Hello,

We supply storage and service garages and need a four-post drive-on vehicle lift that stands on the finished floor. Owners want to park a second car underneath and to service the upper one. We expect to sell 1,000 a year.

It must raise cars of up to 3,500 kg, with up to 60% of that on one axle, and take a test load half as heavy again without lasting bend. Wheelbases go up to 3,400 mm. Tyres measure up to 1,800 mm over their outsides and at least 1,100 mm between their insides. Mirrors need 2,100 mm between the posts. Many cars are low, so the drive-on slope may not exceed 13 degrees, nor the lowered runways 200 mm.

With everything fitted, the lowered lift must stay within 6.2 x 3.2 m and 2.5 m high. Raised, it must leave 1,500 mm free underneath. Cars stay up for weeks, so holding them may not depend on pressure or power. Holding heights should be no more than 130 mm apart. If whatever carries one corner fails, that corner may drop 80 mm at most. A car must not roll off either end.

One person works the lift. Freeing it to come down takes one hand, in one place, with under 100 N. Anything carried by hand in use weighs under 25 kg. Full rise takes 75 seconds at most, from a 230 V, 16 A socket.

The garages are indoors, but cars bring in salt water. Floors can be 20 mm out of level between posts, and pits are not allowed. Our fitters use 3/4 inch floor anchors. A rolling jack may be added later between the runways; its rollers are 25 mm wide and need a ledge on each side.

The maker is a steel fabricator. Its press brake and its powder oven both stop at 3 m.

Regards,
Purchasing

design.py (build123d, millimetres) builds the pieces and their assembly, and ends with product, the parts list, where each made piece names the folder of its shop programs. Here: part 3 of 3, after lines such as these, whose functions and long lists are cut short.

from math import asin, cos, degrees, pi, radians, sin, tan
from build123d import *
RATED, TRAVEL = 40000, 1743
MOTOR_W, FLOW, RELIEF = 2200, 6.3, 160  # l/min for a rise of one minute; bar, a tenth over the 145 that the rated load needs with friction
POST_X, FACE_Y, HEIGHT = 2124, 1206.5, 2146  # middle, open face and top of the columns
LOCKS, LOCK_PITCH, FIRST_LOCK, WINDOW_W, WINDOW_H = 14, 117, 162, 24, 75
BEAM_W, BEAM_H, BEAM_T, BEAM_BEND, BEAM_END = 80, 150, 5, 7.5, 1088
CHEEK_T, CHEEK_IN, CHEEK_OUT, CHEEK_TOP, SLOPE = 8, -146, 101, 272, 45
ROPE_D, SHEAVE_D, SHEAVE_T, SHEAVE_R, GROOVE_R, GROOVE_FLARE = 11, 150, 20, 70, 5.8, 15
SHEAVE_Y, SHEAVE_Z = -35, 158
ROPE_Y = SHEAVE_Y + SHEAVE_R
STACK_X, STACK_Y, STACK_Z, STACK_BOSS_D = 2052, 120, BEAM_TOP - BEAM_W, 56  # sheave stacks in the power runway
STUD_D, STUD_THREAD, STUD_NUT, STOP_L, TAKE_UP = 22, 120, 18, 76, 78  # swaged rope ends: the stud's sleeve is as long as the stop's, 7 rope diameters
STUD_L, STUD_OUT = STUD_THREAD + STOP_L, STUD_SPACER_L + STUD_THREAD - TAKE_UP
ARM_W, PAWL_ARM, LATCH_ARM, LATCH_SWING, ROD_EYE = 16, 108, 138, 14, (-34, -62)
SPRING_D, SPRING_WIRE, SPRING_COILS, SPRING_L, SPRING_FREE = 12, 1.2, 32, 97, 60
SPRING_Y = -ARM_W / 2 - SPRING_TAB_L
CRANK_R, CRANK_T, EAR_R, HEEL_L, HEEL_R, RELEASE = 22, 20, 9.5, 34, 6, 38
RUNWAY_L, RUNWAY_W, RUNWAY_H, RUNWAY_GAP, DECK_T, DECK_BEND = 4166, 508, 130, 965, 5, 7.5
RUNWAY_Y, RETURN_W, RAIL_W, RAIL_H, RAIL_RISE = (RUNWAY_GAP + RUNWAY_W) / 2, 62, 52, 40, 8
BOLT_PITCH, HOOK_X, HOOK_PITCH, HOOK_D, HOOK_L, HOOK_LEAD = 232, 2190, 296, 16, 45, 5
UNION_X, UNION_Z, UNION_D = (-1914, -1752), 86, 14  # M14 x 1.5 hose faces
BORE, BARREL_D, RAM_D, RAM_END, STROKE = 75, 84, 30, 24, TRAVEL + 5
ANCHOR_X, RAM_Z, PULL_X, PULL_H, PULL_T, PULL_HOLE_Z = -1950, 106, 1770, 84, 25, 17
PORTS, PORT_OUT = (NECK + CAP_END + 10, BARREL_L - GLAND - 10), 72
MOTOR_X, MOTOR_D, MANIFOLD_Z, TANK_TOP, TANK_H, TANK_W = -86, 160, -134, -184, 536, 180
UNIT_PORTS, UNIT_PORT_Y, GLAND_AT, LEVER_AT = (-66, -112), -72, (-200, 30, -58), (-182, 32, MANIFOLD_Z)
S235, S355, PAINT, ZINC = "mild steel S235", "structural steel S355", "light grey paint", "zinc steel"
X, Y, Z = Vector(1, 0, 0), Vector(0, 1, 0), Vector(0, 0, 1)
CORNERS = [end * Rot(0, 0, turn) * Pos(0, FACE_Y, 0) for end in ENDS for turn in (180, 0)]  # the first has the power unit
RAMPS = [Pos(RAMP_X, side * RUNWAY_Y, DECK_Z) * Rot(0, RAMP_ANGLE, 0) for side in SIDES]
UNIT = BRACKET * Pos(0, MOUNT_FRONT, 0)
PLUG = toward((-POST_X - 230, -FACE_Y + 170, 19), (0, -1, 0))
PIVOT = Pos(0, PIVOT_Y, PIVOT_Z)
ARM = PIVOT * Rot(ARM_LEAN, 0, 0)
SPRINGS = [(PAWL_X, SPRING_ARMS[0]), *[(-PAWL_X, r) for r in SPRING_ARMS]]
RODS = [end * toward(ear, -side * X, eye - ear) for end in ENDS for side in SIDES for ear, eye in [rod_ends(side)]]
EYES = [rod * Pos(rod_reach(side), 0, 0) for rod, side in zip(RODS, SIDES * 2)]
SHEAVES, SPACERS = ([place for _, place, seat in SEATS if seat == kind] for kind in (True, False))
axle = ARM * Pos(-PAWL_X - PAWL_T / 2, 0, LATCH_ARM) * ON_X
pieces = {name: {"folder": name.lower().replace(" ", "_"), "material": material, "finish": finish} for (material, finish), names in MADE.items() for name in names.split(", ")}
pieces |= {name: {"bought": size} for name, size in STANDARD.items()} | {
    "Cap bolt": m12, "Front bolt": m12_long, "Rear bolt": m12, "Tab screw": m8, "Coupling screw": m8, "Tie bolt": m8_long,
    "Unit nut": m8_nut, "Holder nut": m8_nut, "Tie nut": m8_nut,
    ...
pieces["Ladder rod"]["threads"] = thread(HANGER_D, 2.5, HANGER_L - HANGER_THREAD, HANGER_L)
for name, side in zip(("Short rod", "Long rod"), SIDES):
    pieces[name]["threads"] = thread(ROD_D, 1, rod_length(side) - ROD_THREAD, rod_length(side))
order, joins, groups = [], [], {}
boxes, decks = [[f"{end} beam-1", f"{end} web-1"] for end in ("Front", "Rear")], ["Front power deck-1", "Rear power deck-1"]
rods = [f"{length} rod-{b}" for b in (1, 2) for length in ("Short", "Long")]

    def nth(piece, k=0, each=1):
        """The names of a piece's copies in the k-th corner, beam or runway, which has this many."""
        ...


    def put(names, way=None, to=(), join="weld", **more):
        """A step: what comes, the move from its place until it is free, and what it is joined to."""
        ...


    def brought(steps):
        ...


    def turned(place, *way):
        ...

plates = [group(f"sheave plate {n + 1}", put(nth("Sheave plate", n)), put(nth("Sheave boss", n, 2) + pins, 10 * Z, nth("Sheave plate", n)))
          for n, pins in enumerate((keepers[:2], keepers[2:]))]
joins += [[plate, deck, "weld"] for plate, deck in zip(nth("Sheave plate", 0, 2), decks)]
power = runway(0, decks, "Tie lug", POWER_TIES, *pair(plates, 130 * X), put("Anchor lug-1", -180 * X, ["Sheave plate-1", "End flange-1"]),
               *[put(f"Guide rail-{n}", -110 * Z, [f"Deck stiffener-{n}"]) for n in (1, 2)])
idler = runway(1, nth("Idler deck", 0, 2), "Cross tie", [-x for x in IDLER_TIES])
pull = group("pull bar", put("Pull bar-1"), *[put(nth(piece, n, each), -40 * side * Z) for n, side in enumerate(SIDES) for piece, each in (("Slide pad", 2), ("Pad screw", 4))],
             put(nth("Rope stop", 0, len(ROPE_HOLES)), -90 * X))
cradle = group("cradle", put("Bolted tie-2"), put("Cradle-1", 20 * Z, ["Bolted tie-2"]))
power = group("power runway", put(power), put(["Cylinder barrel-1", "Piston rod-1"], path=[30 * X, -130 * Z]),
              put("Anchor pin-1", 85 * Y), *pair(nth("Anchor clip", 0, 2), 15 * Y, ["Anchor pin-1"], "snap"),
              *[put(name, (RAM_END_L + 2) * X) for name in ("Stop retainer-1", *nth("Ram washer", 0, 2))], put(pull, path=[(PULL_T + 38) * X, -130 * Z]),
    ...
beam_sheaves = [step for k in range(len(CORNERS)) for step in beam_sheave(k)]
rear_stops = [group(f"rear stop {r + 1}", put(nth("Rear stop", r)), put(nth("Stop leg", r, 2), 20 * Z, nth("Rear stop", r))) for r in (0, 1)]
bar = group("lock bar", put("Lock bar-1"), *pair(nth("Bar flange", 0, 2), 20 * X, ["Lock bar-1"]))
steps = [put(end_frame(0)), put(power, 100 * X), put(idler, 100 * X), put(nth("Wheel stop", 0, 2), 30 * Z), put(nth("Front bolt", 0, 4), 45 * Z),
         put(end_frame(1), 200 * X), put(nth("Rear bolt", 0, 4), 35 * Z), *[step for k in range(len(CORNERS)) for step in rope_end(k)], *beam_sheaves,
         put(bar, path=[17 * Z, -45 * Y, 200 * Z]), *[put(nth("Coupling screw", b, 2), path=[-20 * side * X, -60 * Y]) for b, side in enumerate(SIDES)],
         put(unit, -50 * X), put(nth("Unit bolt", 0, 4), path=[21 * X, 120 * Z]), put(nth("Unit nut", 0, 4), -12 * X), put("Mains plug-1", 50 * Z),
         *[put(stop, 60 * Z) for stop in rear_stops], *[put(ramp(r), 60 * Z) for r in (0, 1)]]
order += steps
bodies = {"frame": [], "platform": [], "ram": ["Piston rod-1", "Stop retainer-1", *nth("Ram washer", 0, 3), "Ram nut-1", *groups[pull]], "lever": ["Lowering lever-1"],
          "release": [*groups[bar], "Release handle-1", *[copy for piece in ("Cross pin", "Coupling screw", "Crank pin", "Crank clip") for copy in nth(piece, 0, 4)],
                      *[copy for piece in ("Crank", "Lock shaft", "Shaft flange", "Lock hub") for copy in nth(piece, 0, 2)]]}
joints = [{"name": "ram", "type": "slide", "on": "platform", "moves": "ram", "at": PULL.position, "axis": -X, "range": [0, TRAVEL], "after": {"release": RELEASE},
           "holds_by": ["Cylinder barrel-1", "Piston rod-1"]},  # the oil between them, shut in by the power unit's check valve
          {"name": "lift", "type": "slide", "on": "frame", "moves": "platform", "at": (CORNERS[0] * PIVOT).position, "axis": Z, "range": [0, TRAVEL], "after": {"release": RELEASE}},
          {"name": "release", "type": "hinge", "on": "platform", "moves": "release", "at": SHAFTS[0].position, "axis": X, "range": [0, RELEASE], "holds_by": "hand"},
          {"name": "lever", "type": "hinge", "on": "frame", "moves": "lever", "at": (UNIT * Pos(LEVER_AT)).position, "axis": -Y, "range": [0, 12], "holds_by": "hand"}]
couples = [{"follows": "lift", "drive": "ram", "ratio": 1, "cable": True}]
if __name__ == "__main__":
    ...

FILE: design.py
    stops = [{"joint": "lift", "at": 0, "between": ["Beam floor-1", "Base plate-1"]}, {"joint": "ram", "at": TRAVEL, "between": ["Piston rod-1", "Cylinder barrel-1"]},
             {"joint": "release", "at": 0, "between": ["Crank-1", "Beam floor-1"]}, {"joint": "release", "at": RELEASE, "between": ["Crank-1", "Beam floor-1"]}]
    loops, springs = [], []

    def hinge(name, on, members, place, axis, **more):
        bodies[name] = members
        joints.append({"name": name, "type": "hinge", "on": on, "moves": name, "at": place.position, "axis": axis, **more})

    for k, corner in enumerate(CORNERS):
        x, (pawl, latch, rod) = turned(corner, 1, 0, 0), (f"{name} {k + 1}" for name in ("pawl", "latch", "rod"))
        hinge(pawl, "platform", groups[f"@{pawl}"], corner * PIVOT, -x)  # it swings from its stop as far as its rod draws it
        hinge(latch, "platform", [copy for copy in groups[f"@{latch}"] if copy not in nth("Roller", k)], corner * PIVOT, x,
              range=[0, LATCH_SWING], holds_by="load")  # the taut rope holds it clear
        hinge(f"roller {k + 1}", latch, nth("Roller", k), corner * axle, x)
        hinge(rod, "release", [rods[k], *[nth(piece, k)[0] for piece in ("Rod eye", "Clevis", "Clevis nut", "Clevis pin", "Clevis split pin")]],
              RODS[k], X)  # the pawl's spring keeps the slot's end on the pin, except while it ratchets
        loops.append({"between": [rod, pawl], "at": EYES[k].position, "axis": X})
        stops += [{"joint": joint, "at": at, "between": nth(catch, k) + nth("Pawl stop", k)} for joint, at, catch in (("release", 0, "Pawl"), (latch, LATCH_SWING, "Slack latch"))]
        for copy, (side, r) in zip(nth("Lock spring", k) + nth("Latch spring", k, 2), SPRINGS):
            springs.append({"copy": copy, "from": [pawl if side > 0 else latch, (corner * ARM * Pos(side, SPRING_Y, r)).position],
                            "to": ["platform", (corner * ARM * Pos(side, SPRING_Y - SPRING_L, r)).position]})
    for k, place in enumerate(SHEAVES):
        sense = -1 if k < len(CORNERS) or place.position.Y > -RUNWAY_Y else 1
        hinge(f"sheave {k + 1}", "platform", groups[f"@sheave {k + 1}"], place, turned(place, 0, 0, sense))  # its washers float beside it
    for r, place in enumerate(RAMPS):
        bodies[f"ramp {r + 1}"] = groups[f"@ramp {r + 1}"]
        joints.append({"name": f"ramp {r + 1}", "type": "slide", "on": "platform", "moves": f"ramp {r + 1}", "at": place.position, "axis": Z, "range": [0, HOOK_L], "loose": True})
    taken = [copy for members in [*bodies.values(), *[groups[f"@ladder {k + 1}"] for k in range(len(CORNERS))]] for copy in members]
    bodies["platform"] = [copy for copy in brought([put(["@fitted beam 1", "@fitted beam 2", power, idler]), *beam_sheaves]) if copy not in taken]
    bodies["platform"] += [*nth("Wheel stop", 0, 2), *nth("Front bolt", 0, 4), *nth("Rear bolt", 0, 4)]

    # ---- Ropes, hoses and mains cord

    def rope(side, level, k):
        """From its stop round the rear stack; to a front column, on round the front sheave; under the beam's sheave and up to its stud."""
        z, middle, leave = STACK_Z + (1 + level / 2) * BEAM_W / 3, -RUNWAY_Y + side * STACK_Y, turned(CORNERS[k], 0, 1, 0)
        inner, outer, reach = middle - side * SHEAVE_R, middle + side * SHEAVE_R, STACK_X + SHEAVE_R
        run = [((STACK_X, inner, z), X), ((reach, middle, z), side * Y)]
        if k < 2:
            run += [((STACK_X, outer, z), -X), ((-STACK_X, outer, z), -X), ((-reach, middle, z), leave)]
        run += [((CORNERS[k] * Pos(0, y, z)).position, way) for y, z, way in ((SHEAVE_Y, SHEAVE_Z - SHEAVE_R, leave), (ROPE_Y, SHEAVE_Z, Z), (ROPE_Y, CHEEK_TOP, Z))]
        return {"d": ROPE_D, "finish": ZINC, "through": [["ram", (PULL_X + STOP_L, inner, RAM_Z + level * PULL_HOLE_Z), X], *[["platform", *point] for point in run],
                                                            ["frame", (CORNERS[k] * Pos(0, ROPE_Y, HEIGHT + STUD_OUT - STUD_L)).position, Z]]}

    def hose(*through):
        """6 mm bore for 225 bar, with M14 x 1.5 swivel nuts."""
        return {"d": 13, "finish": "black rubber", "through": through}

    wall, unit_port = -RUNWAY_Y - RUNWAY_W / 2, [(UNIT * Pos(x, UNIT_PORT_Y, MANIFOLD_Z)).position for x in UNIT_PORTS]
    cables = [rope(1, -1, 0), rope(-1, 1, 1), rope(-1, -1, 2), rope(1, 1, 3),
              *[hose(["frame", port, -Y], ["frame", port + Vector(140, -45, -190), X - 2 * Z], ["frame", port + Vector(360, -25, -640), X - 2 * Z],
                     ["platform", (x, wall - 20, UNION_Z), Y]) for port, x in zip(unit_port[::-1], UNION_X)],
              # The cap end only breathes: its short line is a polyamide tube 8 x 1, with M14 x 1.5 cutting-ring nuts and support sleeves.
              {"d": 8, "finish": "black plastic", "through": [["platform", (UNION_X[0], wall + 26, UNION_Z), Y], ["platform", (ANCHOR_X + PORTS[0], -RUNWAY_Y - PORT_OUT, RAM_Z), Y]]},
              hose(["platform", (UNION_X[1], wall + 26, UNION_Z), Y], ["platform", (UNION_X[1] + 150, -RUNWAY_Y - PORT_OUT, RAM_Z), X],
                   ["platform", (ANCHOR_X + PORTS[1] - 30, 11 - RUNWAY_Y - PORT_OUT, RAM_Z), X]),
              {"d": 8.4, "finish": "black rubber", "through": [["frame", (UNIT * Pos(GLAND_AT)).position, -Z], ["frame", PLUG.position + Vector(0, -120, 1100), -Z],
                                                               ["frame", PLUG.position + Vector(0, -120, 80), -Z], ["frame", (PLUG * Pos(0, 0, 58)).position, Y]]}]
    top_lock = FIRST_LOCK + (LOCKS - 1) * LOCK_PITCH

    def run(height, seconds, **more):
        """The rod draws the ropes, and the sheaves roll with them."""
        return {"move": {"ram": height, **{f"sheave {k + 1}": degrees(height / SHEAVE_R) for k in range(len(SHEAVES))}, **more}, "seconds": seconds}

    product = {
        "name": "Four-post vehicle lift", "yearly": 1000, "pieces": pieces, "bodies": bodies, "joins": joins, "joints": joints, "stops": stops,
        "loops": loops, "couples": couples, "springs": springs, "cables": cables, "order": order,
        "show": [run(0, 0.3, release=RELEASE), run(top_lock + 12, 2.4), run(top_lock + 12, 0.4, release=0), run(top_lock, 0.4, lever=12),
                 run(top_lock + 12, 0.4, lever=0), run(top_lock + 12, 0.4, release=RELEASE, lever=12), run(0, 2), run(0, 0.3, release=0, lever=0)],
        "beside": [copy for stop in rear_stops for copy in groups[stop]],
        "carries": [{"on": [*decks, *nth("Idler deck", 0, 2)], "newtons": RATED}],
        "spec": {"size": [None, 2851, None], "volts": 230, "watts": MOTOR_W,
                 "loads": [{"on": "Ramp plank-2", "newtons": round(0.3 * RATED), "way": -Z}, {"joint": "release", "newtons": 250}],
                 "work": [{"drive": "ram", "by": "fluid", "out": "lift", "travel": TRAVEL, "newtons": RATED, "rated": round(RELIEF / 10 * pi / 4 * (BORE ** 2 - RAM_D ** 2))}]}}
